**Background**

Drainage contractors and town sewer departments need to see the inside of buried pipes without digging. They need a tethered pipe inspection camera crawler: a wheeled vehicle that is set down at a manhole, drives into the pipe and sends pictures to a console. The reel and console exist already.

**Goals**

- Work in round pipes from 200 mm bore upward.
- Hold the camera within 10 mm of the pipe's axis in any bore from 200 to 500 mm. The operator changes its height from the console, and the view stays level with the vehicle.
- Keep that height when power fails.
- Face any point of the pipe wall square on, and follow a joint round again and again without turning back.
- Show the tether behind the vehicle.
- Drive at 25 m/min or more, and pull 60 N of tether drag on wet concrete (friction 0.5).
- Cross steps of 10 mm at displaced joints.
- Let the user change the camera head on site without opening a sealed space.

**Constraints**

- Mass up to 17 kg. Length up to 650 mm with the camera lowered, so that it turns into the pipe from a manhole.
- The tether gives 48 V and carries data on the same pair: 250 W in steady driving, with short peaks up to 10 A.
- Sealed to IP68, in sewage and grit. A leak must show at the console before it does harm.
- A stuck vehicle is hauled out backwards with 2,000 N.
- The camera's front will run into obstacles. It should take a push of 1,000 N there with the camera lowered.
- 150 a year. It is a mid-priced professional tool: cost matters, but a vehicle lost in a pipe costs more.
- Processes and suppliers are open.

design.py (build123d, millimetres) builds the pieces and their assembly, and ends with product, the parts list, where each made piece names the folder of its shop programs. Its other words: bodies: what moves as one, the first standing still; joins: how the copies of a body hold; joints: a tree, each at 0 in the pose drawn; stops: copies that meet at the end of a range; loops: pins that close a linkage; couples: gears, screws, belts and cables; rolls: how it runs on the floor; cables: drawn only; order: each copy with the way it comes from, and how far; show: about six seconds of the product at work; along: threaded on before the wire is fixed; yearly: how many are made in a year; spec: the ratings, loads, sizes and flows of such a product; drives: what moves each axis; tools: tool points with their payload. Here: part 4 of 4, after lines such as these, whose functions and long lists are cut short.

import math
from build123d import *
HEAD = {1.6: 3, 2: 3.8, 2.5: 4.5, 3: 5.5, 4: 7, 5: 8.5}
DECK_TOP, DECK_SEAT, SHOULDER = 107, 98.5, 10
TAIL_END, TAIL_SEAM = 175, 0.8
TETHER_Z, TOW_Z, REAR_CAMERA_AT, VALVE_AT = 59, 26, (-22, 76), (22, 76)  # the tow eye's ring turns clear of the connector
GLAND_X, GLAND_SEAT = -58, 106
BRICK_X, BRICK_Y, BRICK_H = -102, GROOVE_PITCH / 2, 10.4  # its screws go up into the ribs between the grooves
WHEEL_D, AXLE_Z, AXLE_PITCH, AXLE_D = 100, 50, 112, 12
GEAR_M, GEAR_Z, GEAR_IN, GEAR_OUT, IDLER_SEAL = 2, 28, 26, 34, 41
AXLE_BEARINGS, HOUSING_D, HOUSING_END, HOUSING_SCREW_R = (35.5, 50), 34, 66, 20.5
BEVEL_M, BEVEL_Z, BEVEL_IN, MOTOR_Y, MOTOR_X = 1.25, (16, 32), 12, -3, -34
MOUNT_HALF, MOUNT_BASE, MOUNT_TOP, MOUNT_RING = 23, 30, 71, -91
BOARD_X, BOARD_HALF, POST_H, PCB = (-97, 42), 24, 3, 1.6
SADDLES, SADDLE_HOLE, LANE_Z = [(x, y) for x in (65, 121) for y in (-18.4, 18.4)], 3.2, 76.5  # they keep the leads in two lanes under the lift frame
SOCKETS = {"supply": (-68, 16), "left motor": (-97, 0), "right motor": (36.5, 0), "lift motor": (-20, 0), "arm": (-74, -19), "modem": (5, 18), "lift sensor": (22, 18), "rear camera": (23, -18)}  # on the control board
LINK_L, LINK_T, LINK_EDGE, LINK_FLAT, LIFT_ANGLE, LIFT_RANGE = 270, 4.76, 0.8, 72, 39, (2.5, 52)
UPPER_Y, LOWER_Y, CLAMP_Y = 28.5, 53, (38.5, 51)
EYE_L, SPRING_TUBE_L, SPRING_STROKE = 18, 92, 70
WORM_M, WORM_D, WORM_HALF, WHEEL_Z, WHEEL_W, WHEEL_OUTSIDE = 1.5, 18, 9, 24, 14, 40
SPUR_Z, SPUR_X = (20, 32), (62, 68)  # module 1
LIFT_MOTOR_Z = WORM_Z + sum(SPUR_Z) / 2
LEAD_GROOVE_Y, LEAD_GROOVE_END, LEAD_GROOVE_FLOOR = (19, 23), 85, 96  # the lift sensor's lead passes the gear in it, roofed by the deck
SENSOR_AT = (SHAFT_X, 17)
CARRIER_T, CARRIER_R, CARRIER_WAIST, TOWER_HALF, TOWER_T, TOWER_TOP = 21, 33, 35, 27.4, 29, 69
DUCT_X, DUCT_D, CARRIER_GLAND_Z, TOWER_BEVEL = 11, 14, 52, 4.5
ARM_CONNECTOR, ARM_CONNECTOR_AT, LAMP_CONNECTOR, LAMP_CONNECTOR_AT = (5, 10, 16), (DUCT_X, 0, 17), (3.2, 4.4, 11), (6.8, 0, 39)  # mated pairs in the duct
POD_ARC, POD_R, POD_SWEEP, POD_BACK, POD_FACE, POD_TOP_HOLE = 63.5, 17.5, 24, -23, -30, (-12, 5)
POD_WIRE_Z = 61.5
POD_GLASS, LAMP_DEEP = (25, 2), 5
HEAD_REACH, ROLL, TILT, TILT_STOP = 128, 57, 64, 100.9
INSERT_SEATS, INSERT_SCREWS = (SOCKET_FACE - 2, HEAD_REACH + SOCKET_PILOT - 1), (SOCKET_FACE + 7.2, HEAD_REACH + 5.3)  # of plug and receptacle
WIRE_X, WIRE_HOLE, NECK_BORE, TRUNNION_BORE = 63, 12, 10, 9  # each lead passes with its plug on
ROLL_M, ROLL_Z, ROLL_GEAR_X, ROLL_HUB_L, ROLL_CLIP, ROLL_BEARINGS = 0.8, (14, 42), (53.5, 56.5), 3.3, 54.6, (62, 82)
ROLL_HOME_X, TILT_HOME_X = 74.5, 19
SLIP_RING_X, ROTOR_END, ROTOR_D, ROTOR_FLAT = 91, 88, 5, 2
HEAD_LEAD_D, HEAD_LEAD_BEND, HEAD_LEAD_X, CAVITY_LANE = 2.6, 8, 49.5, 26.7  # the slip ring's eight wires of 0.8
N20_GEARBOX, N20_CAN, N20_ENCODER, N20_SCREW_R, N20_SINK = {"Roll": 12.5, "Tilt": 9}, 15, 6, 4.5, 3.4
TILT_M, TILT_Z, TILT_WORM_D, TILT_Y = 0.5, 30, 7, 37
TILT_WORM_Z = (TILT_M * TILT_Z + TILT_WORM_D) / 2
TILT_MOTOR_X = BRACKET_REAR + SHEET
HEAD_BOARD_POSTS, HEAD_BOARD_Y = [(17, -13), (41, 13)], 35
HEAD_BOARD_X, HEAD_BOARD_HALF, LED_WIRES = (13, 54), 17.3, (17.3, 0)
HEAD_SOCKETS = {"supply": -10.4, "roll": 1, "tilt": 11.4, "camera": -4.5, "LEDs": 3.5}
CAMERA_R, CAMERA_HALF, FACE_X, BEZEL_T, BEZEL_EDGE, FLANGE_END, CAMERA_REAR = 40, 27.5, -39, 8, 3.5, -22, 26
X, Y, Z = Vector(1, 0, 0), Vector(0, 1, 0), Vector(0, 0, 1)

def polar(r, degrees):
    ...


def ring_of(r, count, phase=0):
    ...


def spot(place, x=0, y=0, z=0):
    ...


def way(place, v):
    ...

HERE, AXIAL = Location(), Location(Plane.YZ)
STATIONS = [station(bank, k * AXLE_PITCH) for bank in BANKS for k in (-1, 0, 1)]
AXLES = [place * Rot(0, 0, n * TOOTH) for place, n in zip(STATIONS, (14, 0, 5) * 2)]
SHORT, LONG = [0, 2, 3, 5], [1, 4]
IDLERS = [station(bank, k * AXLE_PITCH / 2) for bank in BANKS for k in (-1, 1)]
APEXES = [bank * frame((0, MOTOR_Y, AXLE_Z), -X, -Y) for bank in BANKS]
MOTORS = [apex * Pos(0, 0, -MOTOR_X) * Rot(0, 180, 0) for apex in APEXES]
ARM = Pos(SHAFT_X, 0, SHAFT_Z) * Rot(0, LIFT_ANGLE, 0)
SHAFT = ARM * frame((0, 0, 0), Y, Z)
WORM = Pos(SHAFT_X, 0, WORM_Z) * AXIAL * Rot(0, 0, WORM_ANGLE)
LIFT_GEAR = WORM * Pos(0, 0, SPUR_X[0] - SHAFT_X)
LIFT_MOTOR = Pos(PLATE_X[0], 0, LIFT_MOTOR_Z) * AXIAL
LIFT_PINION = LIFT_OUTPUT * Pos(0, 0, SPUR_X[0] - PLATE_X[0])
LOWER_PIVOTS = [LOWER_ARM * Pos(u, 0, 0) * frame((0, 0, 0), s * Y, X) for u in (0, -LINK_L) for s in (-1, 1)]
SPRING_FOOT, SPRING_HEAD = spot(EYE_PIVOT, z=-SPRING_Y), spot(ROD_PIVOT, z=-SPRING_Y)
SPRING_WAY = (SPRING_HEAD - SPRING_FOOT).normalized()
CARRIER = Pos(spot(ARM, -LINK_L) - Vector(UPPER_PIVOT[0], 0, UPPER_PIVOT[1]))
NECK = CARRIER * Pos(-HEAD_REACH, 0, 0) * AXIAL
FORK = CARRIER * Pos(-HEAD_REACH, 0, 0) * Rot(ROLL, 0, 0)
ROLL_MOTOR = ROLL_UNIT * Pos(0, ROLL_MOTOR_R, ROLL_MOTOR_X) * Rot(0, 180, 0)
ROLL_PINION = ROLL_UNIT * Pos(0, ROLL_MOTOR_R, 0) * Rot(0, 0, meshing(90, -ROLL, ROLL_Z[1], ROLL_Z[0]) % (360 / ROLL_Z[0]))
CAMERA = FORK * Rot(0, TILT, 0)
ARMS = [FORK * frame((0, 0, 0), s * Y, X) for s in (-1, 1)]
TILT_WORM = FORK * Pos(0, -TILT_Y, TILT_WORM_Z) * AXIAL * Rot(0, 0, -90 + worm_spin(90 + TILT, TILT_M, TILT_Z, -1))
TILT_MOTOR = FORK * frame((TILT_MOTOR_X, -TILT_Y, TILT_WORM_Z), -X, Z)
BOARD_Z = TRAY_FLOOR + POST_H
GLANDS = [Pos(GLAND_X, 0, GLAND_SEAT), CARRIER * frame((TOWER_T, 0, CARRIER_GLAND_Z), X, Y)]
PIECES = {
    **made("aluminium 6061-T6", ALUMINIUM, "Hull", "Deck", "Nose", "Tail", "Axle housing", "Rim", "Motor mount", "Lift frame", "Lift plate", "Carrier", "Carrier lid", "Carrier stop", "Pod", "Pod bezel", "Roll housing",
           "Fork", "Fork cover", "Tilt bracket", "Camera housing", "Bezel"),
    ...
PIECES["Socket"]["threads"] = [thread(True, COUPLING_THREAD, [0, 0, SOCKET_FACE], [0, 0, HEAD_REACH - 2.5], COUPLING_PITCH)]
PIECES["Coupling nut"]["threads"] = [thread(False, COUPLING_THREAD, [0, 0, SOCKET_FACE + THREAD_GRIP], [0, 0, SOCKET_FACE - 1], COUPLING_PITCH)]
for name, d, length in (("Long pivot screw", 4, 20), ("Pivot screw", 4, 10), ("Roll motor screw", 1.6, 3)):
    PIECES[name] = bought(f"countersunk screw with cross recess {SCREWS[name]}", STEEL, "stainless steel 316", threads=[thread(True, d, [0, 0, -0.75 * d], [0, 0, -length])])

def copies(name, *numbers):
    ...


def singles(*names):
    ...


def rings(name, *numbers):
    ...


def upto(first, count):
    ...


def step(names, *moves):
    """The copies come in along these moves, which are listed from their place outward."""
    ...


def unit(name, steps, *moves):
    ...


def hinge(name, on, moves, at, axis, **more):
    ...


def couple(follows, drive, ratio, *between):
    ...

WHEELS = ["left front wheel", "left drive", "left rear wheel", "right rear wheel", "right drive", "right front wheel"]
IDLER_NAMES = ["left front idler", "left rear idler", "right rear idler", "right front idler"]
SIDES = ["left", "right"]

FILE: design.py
axle_of = lambda k: f"Long axle-{LONG.index(k) + 1}" if k in LONG else f"Short axle-{SHORT.index(k) + 1}"
gear_key_of = lambda k: f"Long key-{LONG.index(k) + 1}" if k in LONG else f"Key-{SHORT.index(k) + 1}"

BODIES = {
    "chassis": ["Hull-1"],
    **{name: [axle_of(k), gear_key_of(k), *[f"{piece}-{k + 1}" for piece in ("Axle gear", "Circlip", "Rim", "Tyre", "Hub cap")], f"Circlip-{k + 7}", *copies("Axle bearing inner", upto(2 * k + 1, 2)),
              *copies("Hub screw", upto(5 * k + 1, 5)), *([f"Bevel wheel-{LONG.index(k) + 1}"] if k in LONG else [])] for k, name in enumerate(WHEELS)},
    **{name: [f"Idler-{k}", f"Idler bush-{k}"] for k, name in enumerate(IDLER_NAMES, 1)},
    **{f"{name} motor": [f"Drive motor shaft-{k}", f"Bevel pinion-{k}", f"Pinion set screw-{k}", f"Pinion bearing inner-{k}"] for k, name in enumerate(SIDES, 1)},
    "upper arm": singles("Lift shaft", "Worm wheel", "Wheel spacer", "Ring magnet", "Left upper link", "Right upper link", "Rod spacer", "Worm wheel key") + copies("Link key", 1, 2) + copies("Lift bearing inner", 1, 2) + copies("Circlip", 13, 14)
    + copies("Pinch screw", 1, 2) + copies("Pivot bush", 5, 6) + ["Pivot cap-7", "Long pivot screw-1"],
    "worm": singles("Worm", "Lift gear", "Worm shim") + copies("Worm bearing inner", 1, 2) + ["Set screw-2"],
    "lift motor": singles("Lift motor shaft", "Lift pinion") + ["Set screw-1"],
    **{f"{name} lower link": [f"Lower link-{k}", *copies("Pivot bush", k, k + 2)] for k, name in enumerate(SIDES, 1)},
    "spring tube": ["Gas spring tube-1", "Spring eye-1"], "spring rod": ["Gas spring rod-1", "Spring eye-2"],
    "carrier": singles("Carrier", "Carrier lid", "Lid O-ring", "Pod", "Pod O-ring", "Pod gasket", "Pod bezel", "Socket", "Socket O-ring", "Coupling receptacle", "Coupling plug", "Coupling nut", "Neck", "Coupling dowel",
                       "Coupling O-ring", "Slip ring", "Slip ring spacer", "Roll gear", "Roll tolerance ring", "Roll circlip", "Home magnet") + ["Gland-2", "Gland O-ring-2"] + copies("Pod bolt", 1, 2) + copies("Pod lamp", 1, 2)
    + copies("Socket screw", upto(1, 4)) + copies("Bezel screw", upto(1, 6)) + copies("Small screw", 3, 4, 5) + copies("Roll bearing inner", 1, 2) + copies("Pivot post", 3, 4) + copies("Pivot cap", upto(3, 4))
    + copies("Pivot pin", 1, 2) + copies("Pivot screw", upto(3, 4)) + copies("Pod glass", 1, 2) + copies("Pod glass O-ring", 1, 2) + copies("Small set screw", 2, 3) + copies("Pod tie bolt", 1, 2)
    + copies("Insert O-ring", 1, 2) + singles("Arm connector", "Lamp connector", "Carrier stop") + copies("Stop screw", 1, 2),
    "fork": singles("Fork", "Roll housing", "Roll seal", "Fork O-ring", "Roll motor", "Roll motor plate", "Home switch", "Slip ring rotor", "Wire guide", "Tilt bracket", "Tilt motor", "Tilt motor plate", "Head board", "Tilt bush",
                    "Wire bearing outer", "Drive trunnion seal", "Wire trunnion seal") + copies("Fork cover", 1, 2) + copies("Cover O-ring", 1, 2) + copies("Wire bush", 1, 2) + copies("Cover screw", upto(1, 22))
    + copies("Roll bearing outer", 1, 2) + copies("Tilt worm bearing outer", 1, 2) + copies("Roll motor screw", 1, 2) + copies("Head motor screw", 1, 2) + copies("Small screw", 6, 7, 8, 15, 16)
    + copies("Head board screw", upto(1, 4)),
    "roll motor": singles("Roll motor shaft", "Roll pinion", "Small set screw"),
    "tilt motor": singles("Tilt motor shaft", "Tilt worm") + copies("Tilt worm bearing inner", 1, 2) + copies("Tilt worm circlip", 1, 2),
    "camera": singles("Camera housing", "Drive trunnion", "Wire trunnion", "Trunnion bush", "Tilt wheel", "Tilt tolerance ring", "Fill plug", "Plug O-ring", "Zoom camera", "Camera gasket", "Bezel", "Window", "LED board",
                      "Window O-ring", "Glass retainer", "Tilt home magnet", "Trunnion circlip", "Trunnion O-ring", "Wire trunnion O-ring", "Thrust washer", "Wire thrust washer", "Wire bearing inner")
    + ["Circlip-15"] + copies("LED lens", upto(1, 6)) + copies("Lens O-ring", upto(1, 6)) + copies("Bezel screw", upto(7, 8)) + copies("Small screw", upto(9, 6)),
}

JOINS = [
    *[[f"Idler pin-{k}", "Hull-1", "press"] for k in upto(1, 4)], *[[f"Idler bush-{k}", f"Idler-{k}", "press"] for k in upto(1, 4)],
    *[[f"Axle seal-{k}", f"Axle housing-{k}", "press"] for k in upto(1, 6)],
    *[[f"Axle bearing outer-{k + 1}", f"Axle housing-{k // 2 + 1}", "press"] for k in range(12)],
    *[[f"{piece}-{k}", host, "press"] for k in (1, 2) for piece, host in (("Lift seal", "Deck-1"), ("Lift bearing outer", "Deck-1"), ("Plate dowel", "Lift frame-1"), ("Roll bearing outer", "Roll housing-1"),
                                                                         ("Pinion bearing outer", f"Motor mount-{k}"), ("Tilt worm bearing outer", "Tilt bracket-1"))],
    *[[copy, "Fork-1", "press"] for copy in singles("Tilt bush", "Wire bearing outer", "Drive trunnion seal", "Wire trunnion seal")], ["Roll seal-1", "Roll housing-1", "press"],
    *[[f"{name} tolerance ring-1", host, "press"] for name, hosts in (("Roll", singles("Neck", "Roll gear")), ("Tilt", singles("Drive trunnion", "Tilt wheel"))) for host in hosts],  # they slip when overloaded
    *[[f"Wire bush-{k}", "Fork-1", "glue"] for k in (1, 2)], ["Trunnion bush-1", "Wire trunnion-1", "glue"], ["Home magnet-1", "Neck-1", "glue"], ["Home switch-1", "Roll housing-1", "glue"],
    ["Worm bearing outer-1", "Lift plate-1", "press"], ["Worm bearing outer-2", "Lift frame-1", "press"], *[[f"Thermal pad-{k}", "Tray-1", "glue"] for k in (1, 2)],
    *[[f"Pivot bush-{k}", link, "press"] for k, link in enumerate(copies("Lower link", 1, 2, 1, 2) + singles("Left upper link", "Right upper link"), 1)],
    *[["Lift shaft-1", link, "clamp"] for link in singles("Left upper link", "Right upper link")],
    *[[f"Pivot post-{k}", host, "press"] for k, host in enumerate(singles("Deck", "Deck", "Pod", "Pod"), 1)], *[[f"Pivot pin-{k}", "Carrier-1", "press"] for k in (1, 2)],
    *[[f"Mount dowel-{k}", "Hull-1", "press"] for k in upto(1, 4)], *[[f"Frame dowel-{k}", "Deck-1", "press"] for k in (1, 2)], *[[f"Wire saddle-{k}", "Tray-1", "snap"] for k in upto(1, 4)],
    ["Coupling dowel-1", "Neck-1", "press"], ["Ring magnet-1", "Worm wheel-1", "glue"], ["Tilt home magnet-1", "Camera housing-1", "glue"], *[[f"Pod lamp-{k}", "Pod-1", "glue"] for k in (1, 2)],
]


SPRING_OUT = (SPRING_HEAD - SPRING_FOOT).length - 2 * EYE_L - SPRING_TUBE_L
TILT_RANGE = [s * TILT_STOP - TILT for s in (-1, 1)]
HEAD_CENTRE, FORK_Y = spot(FORK), way(FORK, Y)
JOINTS = [
    *[hinge(name, "chassis", name, spot(p, z=AXLE_BEARINGS[1]), Y) for name, p in zip(WHEELS, STATIONS)],
    *[hinge(name, "chassis", name, spot(p, z=GEAR_IN + 4), Y) for name, p in zip(IDLER_NAMES, IDLERS)],
    *[hinge(f"{name} motor", "chassis", f"{name} motor", spot(p), X) for name, p in zip(SIDES, MOTORS)],
    # Just past the ends of the lift's range, the carrier lands in the trough and the gas spring is right out
    hinge("lift", "chassis", "upper arm", spot(ARM), Y, range=[a - LIFT_ANGLE for a in LIFT_RANGE]),
    hinge("worm", "chassis", "worm", spot(WORM), X), hinge("lift motor", "chassis", "lift motor", spot(LIFT_MOTOR), X),
    hinge("level", "upper arm", "carrier", spot(ARM, -LINK_L), Y),
    *[hinge(f"{name} lower link", "chassis", f"{name} lower link", spot(p, z=LOWER_Y + 2), Y) for name, p in zip(SIDES, LOWER_PIVOTS)],
    hinge("spring foot", "chassis", "spring tube", SPRING_FOOT, Y),
    {"name": "spring stroke", "type": "slide", "on": "spring tube", "moves": "spring rod", "at": SPRING_FOOT + SPRING_WAY * (EYE_L + SPRING_TUBE_L), "axis": SPRING_WAY,
     "range": [-SPRING_OUT, SPRING_STROKE - SPRING_OUT]},
    hinge("head roll", "carrier", "fork", spot(NECK, z=ROLL_BEARINGS[1]), X), hinge("roll motor", "fork", "roll motor", spot(ROLL_MOTOR), X),
    hinge("tilt", "fork", "camera", HEAD_CENTRE, FORK_Y, range=TILT_RANGE), hinge("tilt motor", "fork", "tilt motor", spot(TILT_MOTOR), X),
]
COUPLES = [
    *[row for b, name in enumerate(SIDES) for row in (
        couple(f"{name} motor", f"{name} drive", -BEVEL_Z[1] / BEVEL_Z[0], f"Bevel pinion-{b + 1}", f"Bevel wheel-{b + 1}"),
        *[couple(IDLER_NAMES[2 * b + e], f"{name} drive", -1, f"Idler-{2 * b + e + 1}", f"Axle gear-{3 * b + 2}") for e in (0, 1)],
        *[couple(WHEELS[3 * b + 2 * e], IDLER_NAMES[2 * b + e], -1, f"Axle gear-{3 * b + 2 * e + 1}", f"Idler-{2 * b + e + 1}") for e in (0, 1)])],
    couple("worm", "lift", WHEEL_Z, "Worm-1", "Worm wheel-1"), couple("lift motor", "worm", -SPUR_Z[1] / SPUR_Z[0], "Lift pinion-1", "Lift gear-1"),
    couple("roll motor", "head roll", ROLL_Z[1] / ROLL_Z[0], "Roll pinion-1", "Roll gear-1"), couple("tilt motor", "tilt", -TILT_Z, "Tilt worm-1", "Tilt wheel-1"),
]


def axle_steps(k):
    out, n = way(STATIONS[k], Z), k + 1
    return [*unit(f"cartridge {n}", [step([f"Axle housing-{n}"]), step(rings("Axle", 2 * k + 1), out * -15), step(rings("Axle", 2 * k + 2), out * 25), step([axle_of(k)], out * 70),
                                    step([f"Axle seal-{n}"], out * 30), step([f"Housing O-ring-{n}"], out * -15)], out * 60), step(copies("Housing screw", upto(3 * k + 1, 3)), out * 45)]


def gear_steps(k):
    out, n = way(STATIONS[k], Z), k + 1
    if k in LONG:
        inward, home = GEAR_IN - BEVEL_IN + 2.7, [Z * 100]
        gears = [step([f"Axle gear-{n}"], out * -(inward + 10), *home), step([f"Bevel wheel-{LONG.index(k) + 1}"], out * -inward, *home)]
    else:
        home = [Z * 6, X * -0.2 * spot(STATIONS[k]).X, Z * 100]
        gears = [step([f"Axle gear-{n}"], out * -13, *home)]
    return [step([gear_key_of(k)], way(AXLES[k], Y) * 4, out * -(4 if k in LONG else 18), *home), *gears, step([f"Circlip-{n + 6}"], out * -4, *home)]


def wheel_steps(k):
    out, n = way(STATIONS[k], Z), k + 1
    return [*unit(f"wheel {n}", [step([f"Rim-{n}"]), step([f"Tyre-{n}"], out * 25)], out * 35), step([f"Circlip-{n}"], out * 10), step([f"Hub cap-{n}"], out * 15),
            step(copies("Hub screw", upto(5 * k + 1, 5)), out * 20)]


def motor_steps(b):
    out, n = way(APEXES[b], Z), b + 1
    return [*unit(f"drive {n}", [step([f"Motor mount-{n}"]), step(rings("Pinion", n), out * -12), step([f"Drive motor-{n}", f"Drive motor shaft-{n}"], out * 95),
                                step(copies("Drive motor screw", upto(4 * b + 1, 4)), out * -25), step([f"Bevel pinion-{n}"], out * -20), step([f"Pinion set screw-{n}"], Z * 25)], out * 150),
            step(copies("Mount dowel", 2 * n - 1, 2 * n), Z * 100), step([f"Mount screw-{n}", *copies("Mount bolt", 2 * n - 1, 2 * n)], Z * 100)]


def upper_link_steps(name, k, out):
    return unit(name, [step(singles(name)), step([f"Pivot bush-{4 + k}"], out * -10)], out * 35)


LEFT_RIGHT, FRONT = [(1, -Y), (2, Y)], way(CAMERA, -X)
LIFT_DRIVE = [
    step(["Lift frame-1"]), step(copies("Plate dowel", 1, 2), X * -15),
    *unit("worm shaft", [step(["Worm-1"]), step(["Worm shim-1"], X * -30), step(["Lift gear-1"], X * -30), step(["Set screw-2"], way(LIFT_GEAR, Y) * 20), step(rings("Worm", 1), X * -10), step(rings("Worm", 2), X * 10)], X * -65),
    *unit("lift motor plate", [step(["Lift plate-1"]), step(singles("Lift motor", "Lift motor shaft"), X * -30), step(copies("Motor screw", upto(1, 4)), X * 30), step(["Lift pinion-1"], X * 20),
                               step(["Set screw-1"], way(LIFT_PINION, Y) * 20)], X * -30),
    step(copies("Frame screw", 5, 6), X * -25), step(["Lift sensor-1"], Z * 20), step(copies("Small screw", 1, 2), Z * 20)]
DECK = [
    step(["Deck-1"]), *[step([f"Pivot post-{k}"], out * 30) for k, out in LEFT_RIGHT], step(copies("Frame dowel", 1, 2), Z * -15),
    *unit("worm wheel", [step(["Worm wheel-1"]), step(["Ring magnet-1"], Y * 10)], Z * -50), *unit("lift shaft", [step(["Lift shaft-1"]), step(["Worm wheel key-1"], way(SHAFT, Y) * 10)], Y * -105),
    step(["Wheel spacer-1"], Y * 45),
    *[s for k, out in LEFT_RIGHT for s in (step(rings("Lift", k), out * 35), step([f"Circlip-{12 + k}"], out * 30), step([f"Lift seal-{k}"], out * 30))],
    *unit("lift drive", LIFT_DRIVE, Z * -50), step(copies("Frame screw", upto(1, 4)), Z * -25), step(["Converter-1"], Z * -20), step(copies("Converter screw", upto(1, 4)), Z * -25),
    step(["Gland O-ring-1"], Z * 20), step(["Gland-1"], Z * 20)]
CARRIER_STEPS = [
    step(["Carrier-1"]), *[step([f"Pivot pin-{k}"], out * 25) for k, out in LEFT_RIGHT],
    step(["Carrier stop-1"], X * 15), step(copies("Stop screw", 1, 2), X * 25),
    *unit("socket", [step(["Socket-1"]), step(["Socket O-ring-1"], X * 10), *unit("receptacle", [step(["Coupling receptacle-1"]), step(["Insert O-ring-2"], X * -10)], X * -25), step(["Small set screw-3"], Y * 20)], X * -15),
    step(copies("Socket screw", upto(1, 4)), X * -25),
    step(["Pod O-ring-1"], X * -10), *unit("pod", [step(["Pod-1"]), *[step([f"Pivot post-{k + 2}"], out * 35) for k, out in LEFT_RIGHT]], X * -20), step(copies("Pod bolt", 1, 2), X * -35),
    step(copies("Pod tie bolt", 1, 2), X * 45), step(copies("Pod lamp", 1, 2), X * -15), step(["Pod gasket-1"], X * -10),
    *unit("pod front", [step(["Pod bezel-1"]), step(copies("Pod glass O-ring", 1, 2), X * 10), step(copies("Pod glass", 1, 2), X * 10)], X * -10), step(copies("Bezel screw", upto(1, 6)), X * -20),
    step(["Gland O-ring-2"], X * 20), step(["Gland-2"], X * 20), step(["Arm connector-1"], Z * 70), step(["Lamp connector-1"], Z * 50),
    step(["Lid O-ring-1"], Z * 20), step(["Carrier lid-1"], Z * 25), step(copies("Small screw", 3, 4, 5), Z * 25)]
ROLL_STEPS = [
    step(["Roll housing-1"]), step(["Home switch-1"], FORK_Y * 35), step(rings("Roll", 1), X * -15), step(rings("Roll", 2), X * 20), step(["Roll seal-1"], X * 10),
    *unit("neck", [step(["Neck-1"]), step(["Home magnet-1"], Y * 20), step(["Coupling dowel-1"], X * 20), step(singles("Slip ring", "Slip ring rotor"), X * 45), step(["Slip ring spacer-1"], X * 25),
                   *unit("plug", [step(["Coupling plug-1"]), step(["Insert O-ring-1"], X * -10)], X * 15), step(["Small set screw-2"], Y * 20), step(["Coupling O-ring-1"], X * 10), step(["Coupling nut-1"], X * -80)], X * 50),
    *unit("roll drive", [step(["Roll motor plate-1"]), step(singles("Roll motor", "Roll motor shaft"), X * 15), step(copies("Roll motor screw", 1, 2), X * -15)], X * -45), step(copies("Small screw", 6, 7, 8), X * -20),
    step(["Roll gear-1"], X * -20), step(["Roll tolerance ring-1"], X * -15), step(["Roll circlip-1"], X * -10), step(["Roll pinion-1"], X * -12), step(["Small set screw-1"], way(ROLL_PINION, Y) * 20),
    step(["Wire guide-1"], X * -45), step(copies("Small screw", 15, 16), X * -20)]
TILT_STEPS = [
    step(["Tilt bracket-1"]), step(rings("Tilt worm", 1), X * -10), step(["Tilt wheel-1"], FORK_Y * -15), {**step(["Tilt worm-1"], X * 25), "lead": math.pi * TILT_M, "at": spot(TILT_WORM)},
    step(rings("Tilt worm", 2), X * 10), step(["Tilt worm circlip-1"], X * -5), step(["Tilt worm circlip-2"], X * 5),
    *unit("tilt motor plate", [step(["Tilt motor plate-1"]), step(singles("Tilt motor", "Tilt motor shaft"), X * 15), step(copies("Head motor screw", 1, 2), X * -15)], X * 15), step(copies("Head board screw", 3, 4), X * 40)]
HEAD = [
    step(["Fork-1"]), step(["Wire bush-1"], FORK_Y * -12), step(["Wire bush-2"], FORK_Y * 12), step(["Fork O-ring-1"], X * 10), *unit("roll unit", ROLL_STEPS, X * 45), step(copies("Cover screw", upto(17, 4)), X * 45),
    *unit("camera shell", [step(["Camera housing-1"]), step(["Plug O-ring-1"], way(CAMERA, Z) * 25), step(["Fill plug-1"], way(CAMERA, Z) * 25), step(["Trunnion O-ring-1"], FORK_Y * -10),
                           step(singles("Wire trunnion O-ring", "Tilt home magnet"), FORK_Y * 10)], X * -80),
    step(singles("Thrust washer", "Wire thrust washer"), X * -60),
    *[s for arm, name, bearing in zip(ARMS, ("Drive trunnion", "Wire trunnion"), (["Tilt bush-1"], rings("Wire"))) for out in [way(arm, Z)] for s in (
        step(singles(name), out * -24.2, FRONT * 60), step(singles(f"{name} seal"), out * 15), step(bearing, out * 15))],
    step(["Trunnion bush-1"], FORK_Y * -8, FRONT * 60), step(["Circlip-15"], FORK_Y * 10), *unit("tilt drive", TILT_STEPS, FORK_Y * -15), step(copies("Cover screw", 21, 22), FORK_Y * -15),
    step(["Tilt tolerance ring-1"], FORK_Y * -15), step(["Trunnion circlip-1"], FORK_Y * -10),
    step(["Head board-1"], FORK_Y * 10), step(copies("Head board screw", 1, 2), FORK_Y * 15),
    step(["Zoom camera-1"], FRONT * 65), step(copies("Small screw", 9, 10), FRONT * 25), step(["Camera gasket-1"], FRONT * 15),
    *unit("camera front", [step(["Bezel-1"]), step(["Window O-ring-1", *copies("Lens O-ring", upto(1, 6))], FRONT * -12), step(["Window-1", *copies("LED lens", upto(1, 6))], FRONT * -12),
                           step(["Glass retainer-1"], FRONT * -10), step(["LED board-1"], FRONT * -10), step(copies("Small screw", upto(11, 4)), FRONT * -12)], FRONT * 15),
    step(copies("Bezel screw", upto(7, 8)), FRONT * 20),
    *[s for k in (1, 2) for out in [way(ARMS[k - 1], Z)] for s in (step([f"Cover O-ring-{k}"], out * 15), step([f"Fork cover-{k}"], out * 15), step(copies("Cover screw", upto(8 * k - 7, 8)), out * 20))]]
ORDER = [
    step(["Hull-1"]), *[s for k, p in enumerate(IDLERS, 1) for out in [way(p, Z)] for s in unit(f"idler pin {k}", [step([f"Idler pin-{k}"]), step([f"Idler O-ring-{k}"], out * -25)], out * 40)],
    *[s for k in range(6) for s in axle_steps(k) + gear_steps(k)],
    *[s for k, p in enumerate(IDLERS, 1) for out in [way(p, Z)] for s in (*unit(f"idler {k}", [step([f"Idler-{k}"]), step([f"Idler bush-{k}"], out * -12)], out * -12, Z * 100), step([f"Idler circlip-{k}"], out * -5, Z * 100))],
    *motor_steps(0), *motor_steps(1), step(["Tray-1"], Z * 0.5, X * 300), step(copies("Standoff", upto(1, 6)) + copies("Thermal pad", 1, 2) + copies("Wire saddle", upto(1, 4)), Z * 55),
    step(["Control board-1"], Z * 50), step(["Modem-1"], Z * 55), step(copies("Board screw", upto(1, 6)) + copies("Modem screw", 1, 2), Z * 55),
    *unit("nose", [step(["Nose-1"]), step(["End O-ring-1"], X * 10)], X * -15), step(copies("Nose screw", upto(1, 4)) + ["Nose top screw-1"], X * -50),
    *unit("tail", [step(["Tail-1"]), step(["End O-ring-2"], X * -10), step(copies("Connector O-ring", 1, 2) + singles("Valve O-ring", "Eye O-ring"), X * 10),
                   step(["Tether connector-1"], X * 25), step(singles("Rear camera", "Fill valve", "Tow eye"), X * 25)], X * 25), step(copies("Tail screw", upto(1, 4)), X * 50),
    step(["Deck O-ring-1"], Z * 30), *unit("deck", DECK, Z * 50), step(copies("Deck screw", upto(1, 10)), Z * 60), *[s for k in range(6) for s in wheel_steps(k)],
    step(["Link key-1"], way(SHAFT, Y) * 4, Y * 30), step(["Link key-2"], way(SHAFT, Y) * 4, Y * -30),
    *upper_link_steps("Left upper link", *LEFT_RIGHT[0]), *unit("carrier", CARRIER_STEPS, Y * 8, X * -70), *upper_link_steps("Right upper link", *LEFT_RIGHT[1]), step(copies("Pinch screw", 1, 2), way(ARM, Z) * 30),
    *[s for k, out in LEFT_RIGHT for s in (step([f"Pivot cap-{4 + k}"], out * 30), step([f"Pivot screw-{4 + k}"], out * 35))],
    step(["Eye sleeve-1"], Y * -30), step(["Rod spacer-1"], Y * -25), *unit("gas spring", [step(singles("Gas spring tube", "Gas spring rod")), step(["Spring eye-1"], SPRING_WAY * -12), step(["Spring eye-2"], SPRING_WAY * 12)], Y * -40),
    step(["Eye screw-1", "Pivot cap-7"], Y * -40), step(["Long pivot screw-1"], Y * -40),
    *[s for k, out in LEFT_RIGHT for s in (*unit(f"lower link {k}", [step([f"Lower link-{k}"]), step(copies("Pivot bush", k, k + 2), out * -10)], out * 35),
                                           step(copies("Pivot cap", k, k + 2), out * 35), step(copies("Pivot screw", k, k + 2), out * 35))],
    *unit("head", HEAD, X * -40)]


def cable(d, body, place, *points, finish="black rubber"):
    """Points with their directions, in the coordinates of a place on one body."""
    return {"d": d, "finish": finish, "through": [[body, spot(place, *p), way(place, v)] for p, v in points]}


def laid(d, body, place, *corners, finish="black rubber"):
    """A lead that runs straight from corner to corner, and round each at a little over three diameters."""
    corners = [Vector(c) for c in corners]
    ways = [(b - a).normalized() for a, b in zip(corners, corners[1:])]
    points = [(corners[0], ways[0])]
    for corner, before, after in zip(corners[1:], ways, ways[1:]):
        reach = 3.1 * d * math.tan(math.radians(before.get_angle(after)) / 2)
        points += [(corner - before * reach, before), (corner + after * reach, after)]
    return cable(d, body, place, *points, (corners[-1], ways[-1]), finish=finish)


def in_hull(d, *corners, finish="black rubber"):
    return laid(d, "chassis", HERE, *corners, finish=finish)


def upright_plug(name, top):
    """A lead rises from its socket on the control board, through the mated plug, to a corner at that height."""
    return (*SOCKETS[name], BOARD_Z + PCB), (*SOCKETS[name], top)


def flat_plug(name, pin, to):
    """A core leaves a socket that lies on the control board, so far from its middle, and runs through the mated plug to a corner at x = to."""
    return [(x, SOCKETS[name][1] + pin, FLAT_PLUG_Z) for x in (SOCKETS[name][0], to)]


def to_converter(x, y):
    return (x, y, BRICK_PLUG_Z), (BRICK_FACE, y, BRICK_PLUG_Z)


def head_plugged(name, out):
    return (HEAD_BOARD_X[out == X] - out.X / 2, HEAD_WIRES, HEAD_SOCKETS[name]), out


def about_axis(r, x, degrees, sense):
    return (x, *polar(r, degrees)), (0, *polar(sense, degrees + 90))


def round_housing(x, degrees, sense):
    """A point of a lead in the gap between the roll housing and the fork."""
    return about_axis(CAVITY_LANE, x, degrees, sense)


BRICK_FACE, BRICK_PLUG_Z, FLAT_PLUG_Z, MODEM_FACES, HEAD_WIRES = BRICK_X + 18.4, 94, BOARD_Z + PCB + 2.3, (-MOUNT_RING - 12, -MOUNT_RING + 22), HEAD_BOARD_Y + PCB + 1.6
TETHER_BACK, MOTOR_TOP, GROOVE_Z, GUIDE_MOUTH, POLES = TAIL_END - 10, AXLE_Z + 17.5, (LEAD_GROOVE_FLOOR + DECK_SEAT) / 2, HEAD_LEAD_X + HEAD_LEAD_BEND, ("red plastic", "black plastic")
# Encoder cable and both power cores of a drive motor: diameter, place in the socket, lane under the lift frame, the two corners of the way into it, and where it enters the motor
MOTOR_LEADS = [(2, 3, -15.4, (50.5, 57.5), 130), (1.8, -4.5, -17.4, (49, 55), 132.5), (1.8, -7.5, -19.3, (48, 53), 135)]
LOOM_TURN = [about_axis(9, x, degrees, -1) for x, degrees in ((DUCT_X, 60), (DUCT_X + 0.5, 0), (DUCT_X + 1.7, -70), (DUCT_X + 2.9, -140), (DUCT_X + 4, 150))]

# Supply rails and what they reach:
#   48 V 10 A from the tether, whose drop the reel makes up: connector - converter (fused), and the modem's line input. The console's stop button cuts it, and with it every drive.
#     Two cores of 1.5 mm2, 2.4 across: 5.5 A/mm2 and 1.6 W/m at the peak.
#   24 V 20 A from the converter: control board J1; its bridges feed the left and right drive motors (J2, J3: 4.3 A each, limited to 6.5) and the lift motor (J4: 0.5 A, limited to 0.8).
#     With all at their limits and the 12 V rail full, that is 15.5 A or 372 W, and 8.3 A from the tether. Two cores of 2.5 mm2, 3 across: 6.2 A/mm2 and 3.4 W/m, over 0.15 m.
#     Each drive motor has two cores of 0.75 mm2, 1.8 across (5.7 A/mm2, and 2 W/m at the limit), and a cable of 4 x 0.08 for its encoder. Power cores are FEP, for 200 C.
#   12 V 3 A from the control board: modem (J6) and rear camera (J8); through the arm cable (J5) the pod lamps and, over the coupling and slip ring, the head board's J1.
#   5 V 0.1 A from the control board's linear regulator, which burns 0.7 W: its logic, pressure sensor and inclinometer, the drive motors' encoders (J2 and J3) and the lift sensor (J7).
#     The hull is charged to 0.3 bar with dry air; a fall is the leak alarm. The charge fills carrier and pod through the arm cable, and ends at the sealed coupling receptacle.
#   Head board, 12 V: roll motor (J2, 0.15 A), tilt motor (J3, 0.15 A), zoom camera (J4, 0.25 A) and LED board (J5, 0.25 A). Commands come by RS-485.
#   Head board, 5 V: both encoders (J2, J3), the roll's home switch (J2), and on the board the tilt's home switch and a humidity sensor, the head's leak alarm.
#     Both home switches sense the output, behind its tolerance ring, so each axis finds its zero again after a knock.
CABLES = [
    # Arm cable: a made-up lead with a gland and a plug at each end; its loop of 250 is long enough for the highest lift, and bends on 3.5 diameters or more with the arm folded
    {"d": 8, "finish": "black rubber", "through": [["chassis", spot(GLANDS[0], z=-8), Z], ["chassis", spot(GLANDS[0], z=26), Z], ["chassis", (-40, 0, 160), (0.91, 0, 0.42)], ["chassis", (-3, 0, 177), (0.91, 0, 0.42)],
                                                    ["chassis", (16, 0, 207), Z], ["upper arm", (-14, 0, 263), (-0.78, 0, 0.62)], ["carrier", spot(GLANDS[1], z=26), -X], ["carrier", spot(GLANDS[1], z=-6.5), -X]]},
    # Leads to the deck, with service loops, so that they are plugged in with the deck 60 above its seat: the arm cable's cores, 24 V, 48 V, lift motor and lift sensor
    in_hull(3.5, *upright_plug("arm", 96), (-27, -22.5, 90), (-27, 0, 87), (GLAND_X, 0, 87), spot(GLANDS[0], z=-7.5)),
    *[in_hull(3, *flat_plug("supply", pin, -40.5), (turn, SOCKETS["supply"][1] + pin, 90), (turn, y, 91), *to_converter(-45, y), finish=colour) for pin, turn, y, colour in zip((2.5, -2.5), (-6, -10), (-10, -6), POLES)],
    *[in_hull(2.4, (TETHER_BACK, pin, TETHER_Z), (x, pin, TETHER_Z), (x - 11, y, LANE_Z), (48, y, LANE_Z), (38, y + 2, 88), (20, 29 + pin, 94), (-8, 9 + pin, 96.5), (-40, 29 + pin, 96), *to_converter(-68, 10 + pin), finish=colour)
      for pin, x, y, colour in zip((4, 1), (159, 157.5), (21.1, 18.4), POLES)],
    in_hull(2.5, *upright_plug("lift motor", 94.5), (24, -15.5, 95), (24, 4, 96), (*SOCKETS["lift motor"], 97.2), (*SOCKETS["lift motor"], LIFT_MOTOR_Z - 15)),
    in_hull(1.5, *upright_plug("lift sensor", 89.5), (22, -12, 89.5), (33, -12, 93), (33, sum(LEAD_GROOVE_Y) / 2, GROOVE_Z), (73, sum(LEAD_GROOVE_Y) / 2, GROOVE_Z), (82, 18.3, GROOVE_Z), (86, SENSOR_AT[1], 103.8),
            (SENSOR_AT[0] - 4, SENSOR_AT[1], 103.8)),
    # Tether connector to modem; control board to modem, rear camera, and the drive motors with their encoders
    in_hull(2, (TETHER_BACK, -2, TETHER_Z + 3), (155, -2, TETHER_Z + 3), (143, 8, LANE_Z), (MODEM_FACES[1], 8, LANE_Z)),
    in_hull(2.5, *upright_plug("modem", 93), (30, 15.6, 93), (50, 15.6, LANE_Z), (MODEM_FACES[0], 15.6, LANE_Z)),
    in_hull(2, *upright_plug("rear camera", 91.5), (33, -21.4, 91.5), (48, -21.4, LANE_Z), (130, -21.4, LANE_Z), (145, *REAR_CAMERA_AT), (TAIL_END - 18, *REAR_CAMERA_AT)),
    *[in_hull(d, *flat_plug("left motor", -pin, 18 - x), *[(-x, MOTOR_Y - pin / 2, z) for z in (FLAT_PLUG_Z, MOTOR_TOP - 0.4)]) for d, pin, _, _, x in MOTOR_LEADS],
    *[in_hull(d, *flat_plug("right motor", pin, bends[0]), (bends[1], y, LANE_Z), (x, y, LANE_Z), (x, -MOTOR_Y, LANE_Z), (x, -MOTOR_Y, MOTOR_TOP)) for d, pin, y, bends, x in MOTOR_LEADS],
    # In the carrier the arm cable ends in its plug. The loom to the coupling lies in a slack turn, which lets the mated pair out at the lid, and fans out to the contacts
    laid(3.5, "carrier", CARRIER, (TOWER_T - 6.5, 0, CARRIER_GLAND_Z), (DUCT_X, 0, CARRIER_GLAND_Z), Vector(ARM_CONNECTOR_AT) + Z * ARM_CONNECTOR[2]),
    cable(2.4, "carrier", CARRIER, (ARM_CONNECTOR_AT, -Z), *LOOM_TURN),

    *[cable(0.8, "carrier", CARRIER, LOOM_TURN[-1], ((DUCT_X + 4, y / 2 - 3.4, 7.2), Y), ((DUCT_X + 2.5, 0.7 * y + 0.5, 3.7 + z / 4), (-0.6, 0, -0.8)), ((INSERT_SEATS[1] - HEAD_REACH, y, z), -X)) for y, z in ring_of(2, 7)],
    # The lamps' two wires turn back up the duct to their own plug; from there a pair runs into the pod to each lamp
    *[laid(0.8, "carrier", CARRIER, Vector(ARM_CONNECTOR_AT) + Y * s * 4, (DUCT_X, s * 4, 14), (LAMP_CONNECTOR_AT[0], s * 0.6, 14), Vector(LAMP_CONNECTOR_AT) + Y * s * 0.6) for s in (-1, 1)],
    *[laid(1.2, "carrier", CARRIER, Vector(LAMP_CONNECTOR_AT) + (0, s, LAMP_CONNECTOR[2]), (LAMP_CONNECTOR_AT[0], s, POD_WIRE_Z), *[(POD_BACK + LAMP_DEEP / 2, s * y, POD_WIRE_Z) for y in (1, 16.4)]) for s in (-1, 1)],
    # Coupling to slip ring; slip ring through the wire guide and the bush to the head board
    cable(HEAD_LEAD_D, "carrier", NECK, ((0, 0, INSERT_SEATS[0]), -Z), ((0, 0, 105), -Z)),
    cable(HEAD_LEAD_D, "fork", FORK, head_plugged("supply", X), ((58.8, 39.8, -10.3), (0.84, 0.52, 0.16)), ((66.8, 31.7, 0.8), (-0.56, -0.81, 0.16)), ((GUIDE_MOUTH, CAVITY_LANE, 0), -X),
          ((HEAD_LEAD_X, CAVITY_LANE - HEAD_LEAD_BEND, 0), -Y), ((HEAD_LEAD_X, HEAD_LEAD_BEND - 2, 0), -Y), ((GUIDE_MOUTH, -2, 0), X), ((ROTOR_END - 6, 0, 0), X), ((ROTOR_END, 0, 0), X)),
    # Head board to the roll motor, with a loop that lets its plug through the bush before the roll unit goes in; the home switch's wires join this lead
    cable(1.5, "fork", FORK, head_plugged("roll", X), ((59, 39.8, 6.3), (0, 0.3, 1)), ((59, 40.8, 10.5), (0, 0.15, 1)), ((64, 41, 15.5), X), ((69.1, 41.5, 9.8), (-0.1, 0.05, -1)), ((62.9, 31.3, 2.6), (0.27, -0.96, 0)), round_housing(69, 22, 1),
          ((74, 17.2, 20.5), (0.6, -0.6, 0.5)), ((83, 4.9, 25.9), -Y)),
    cable(1, "fork", FORK, ((ROLL_HOME_X, 17, 0), Y), ((ROLL_HOME_X, 23.5, 0), Y), ((ROLL_HOME_X, 26.8, 3.3), Z), round_housing(ROLL_HOME_X, 25, 1), ((77, 17.2, 20.5), (0.4, -0.7, 0.6)), ((84.5, 4.9, 25.9), -Y)),
    # Head board to the tilt motor: laid along the cavity's wall before the roll unit goes in
    cable(1.5, "fork", FORK, head_plugged("tilt", X), ((60.3, 36.6, 6.2), (0.37, -0.67, -0.65)), ((63.3, 27, 2.4), (0.46, -0.65, -0.61)), *[round_housing(WIRE_X + u, a, -1) for u, a in ((3, -20), (2, -90), (0, -167))],
          ((WIRE_X, -31.5, 0), -Y), ((58, -TILT_Y, 3), (-0.85, 0, 0.5)), ((TILT_MOTOR_X + N20_GEARBOX["Tilt"] + N20_CAN + N20_ENCODER, -TILT_Y, TILT_WORM_Z), -X)),
    # Head board through the wire trunnion to the zoom camera and the LED board
    *[{"d": d, "finish": "black rubber", "through": cable(d, "fork", FORK, head_plugged(name, -X), ((4.7, 41.3, 2.2 * z), (-1, 0, -0.2 * z)), ((-0.3, 36.3, z), -Y))["through"] + cable(d, "camera", CAMERA, *ends)["through"]}
      for name, d, z, ends in (("camera", 1.5, -0.9, [((0.7, 22, -0.7), -Y), ((0.7, 14.5, -0.7), -Y)]),
                               ("LEDs", 1.2, 0.9, [((-0.9, 19.4, 0), -Y), ((-4.5, 15.9, 0), -X), ((FACE_X + BEZEL_T + PCB, *LED_WIRES), -X)]))],
]

product = {
    "name": "Pipe inspection crawler", "yearly": 150, "pieces": PIECES, "bodies": BODIES, "joins": JOINS, "joints": JOINTS, "couples": COUPLES,
    "stops": [{"joint": "tilt", "at": end, "between": singles("Bezel", "Fork")} for end in TILT_RANGE],
    "loops": [*[{"between": [f"{name} lower link", "carrier"], "at": spot(p, z=LOWER_Y + 2), "axis": Y} for name, p in zip(SIDES, LOWER_PIVOTS[2:])], {"between": ["spring rod", "upper arm"], "at": SPRING_HEAD, "axis": Y}],
    "drives": [*[{"joint": f"{name} drive", "by": [f"Drive motor-{k}", f"Drive motor shaft-{k}"], "rated": 6, "peak": 8, "speed": 624} for k, name in enumerate(SIDES, 1)],
               {"joint": "lift", "by": singles("Lift motor", "Lift motor shaft"), "rated": 15, "peak": 22, "speed": 8.75, "brake": True},  # the brake is its self-locking worm
               {"joint": "head roll", "by": singles("Roll motor", "Roll motor shaft"), "rated": 0.5, "peak": 0.7, "speed": 50},
               {"joint": "tilt", "by": singles("Tilt motor", "Tilt motor shaft"), "rated": 0.4, "peak": 0.5, "speed": 30, "brake": True}],  # the brake is its self-locking worm
    "tools": [{"on": "Bezel-1", "at": spot(CAMERA, FACE_X), "payload_kg": 0}],
    "rolls": {"along": -X, "wheels": [[name, f"Tyre-{k}"] for k, name in enumerate(WHEELS, 1)]},
    "cables": CABLES, "order": ORDER,
    "show": [{"move": {"tilt": -TILT, "head roll": -ROLL, "lift": LIFT_RANGE[0] + 2 - LIFT_ANGLE}, "seconds": 1.3}, {"light": True, "seconds": 0.2}, {"move": {"roll": 300}, "seconds": 1.4},
             {"move": {"lift": LIFT_RANGE[1] - 2 - LIFT_ANGLE}, "seconds": 1.2}, {"move": {"tilt": 90 - TILT}, "seconds": 0.6}, {"move": {"head roll": 360 - ROLL}, "seconds": 1.6}],
    "spec": {"grams": 15000,
             "volts": 48, "watts": 250, "ip": 68, "loads": [{"on": "Tow eye-1", "newtons": 2000, "way": X, "at": (TAIL_END + 35, 0, TOW_Z)}]},
}
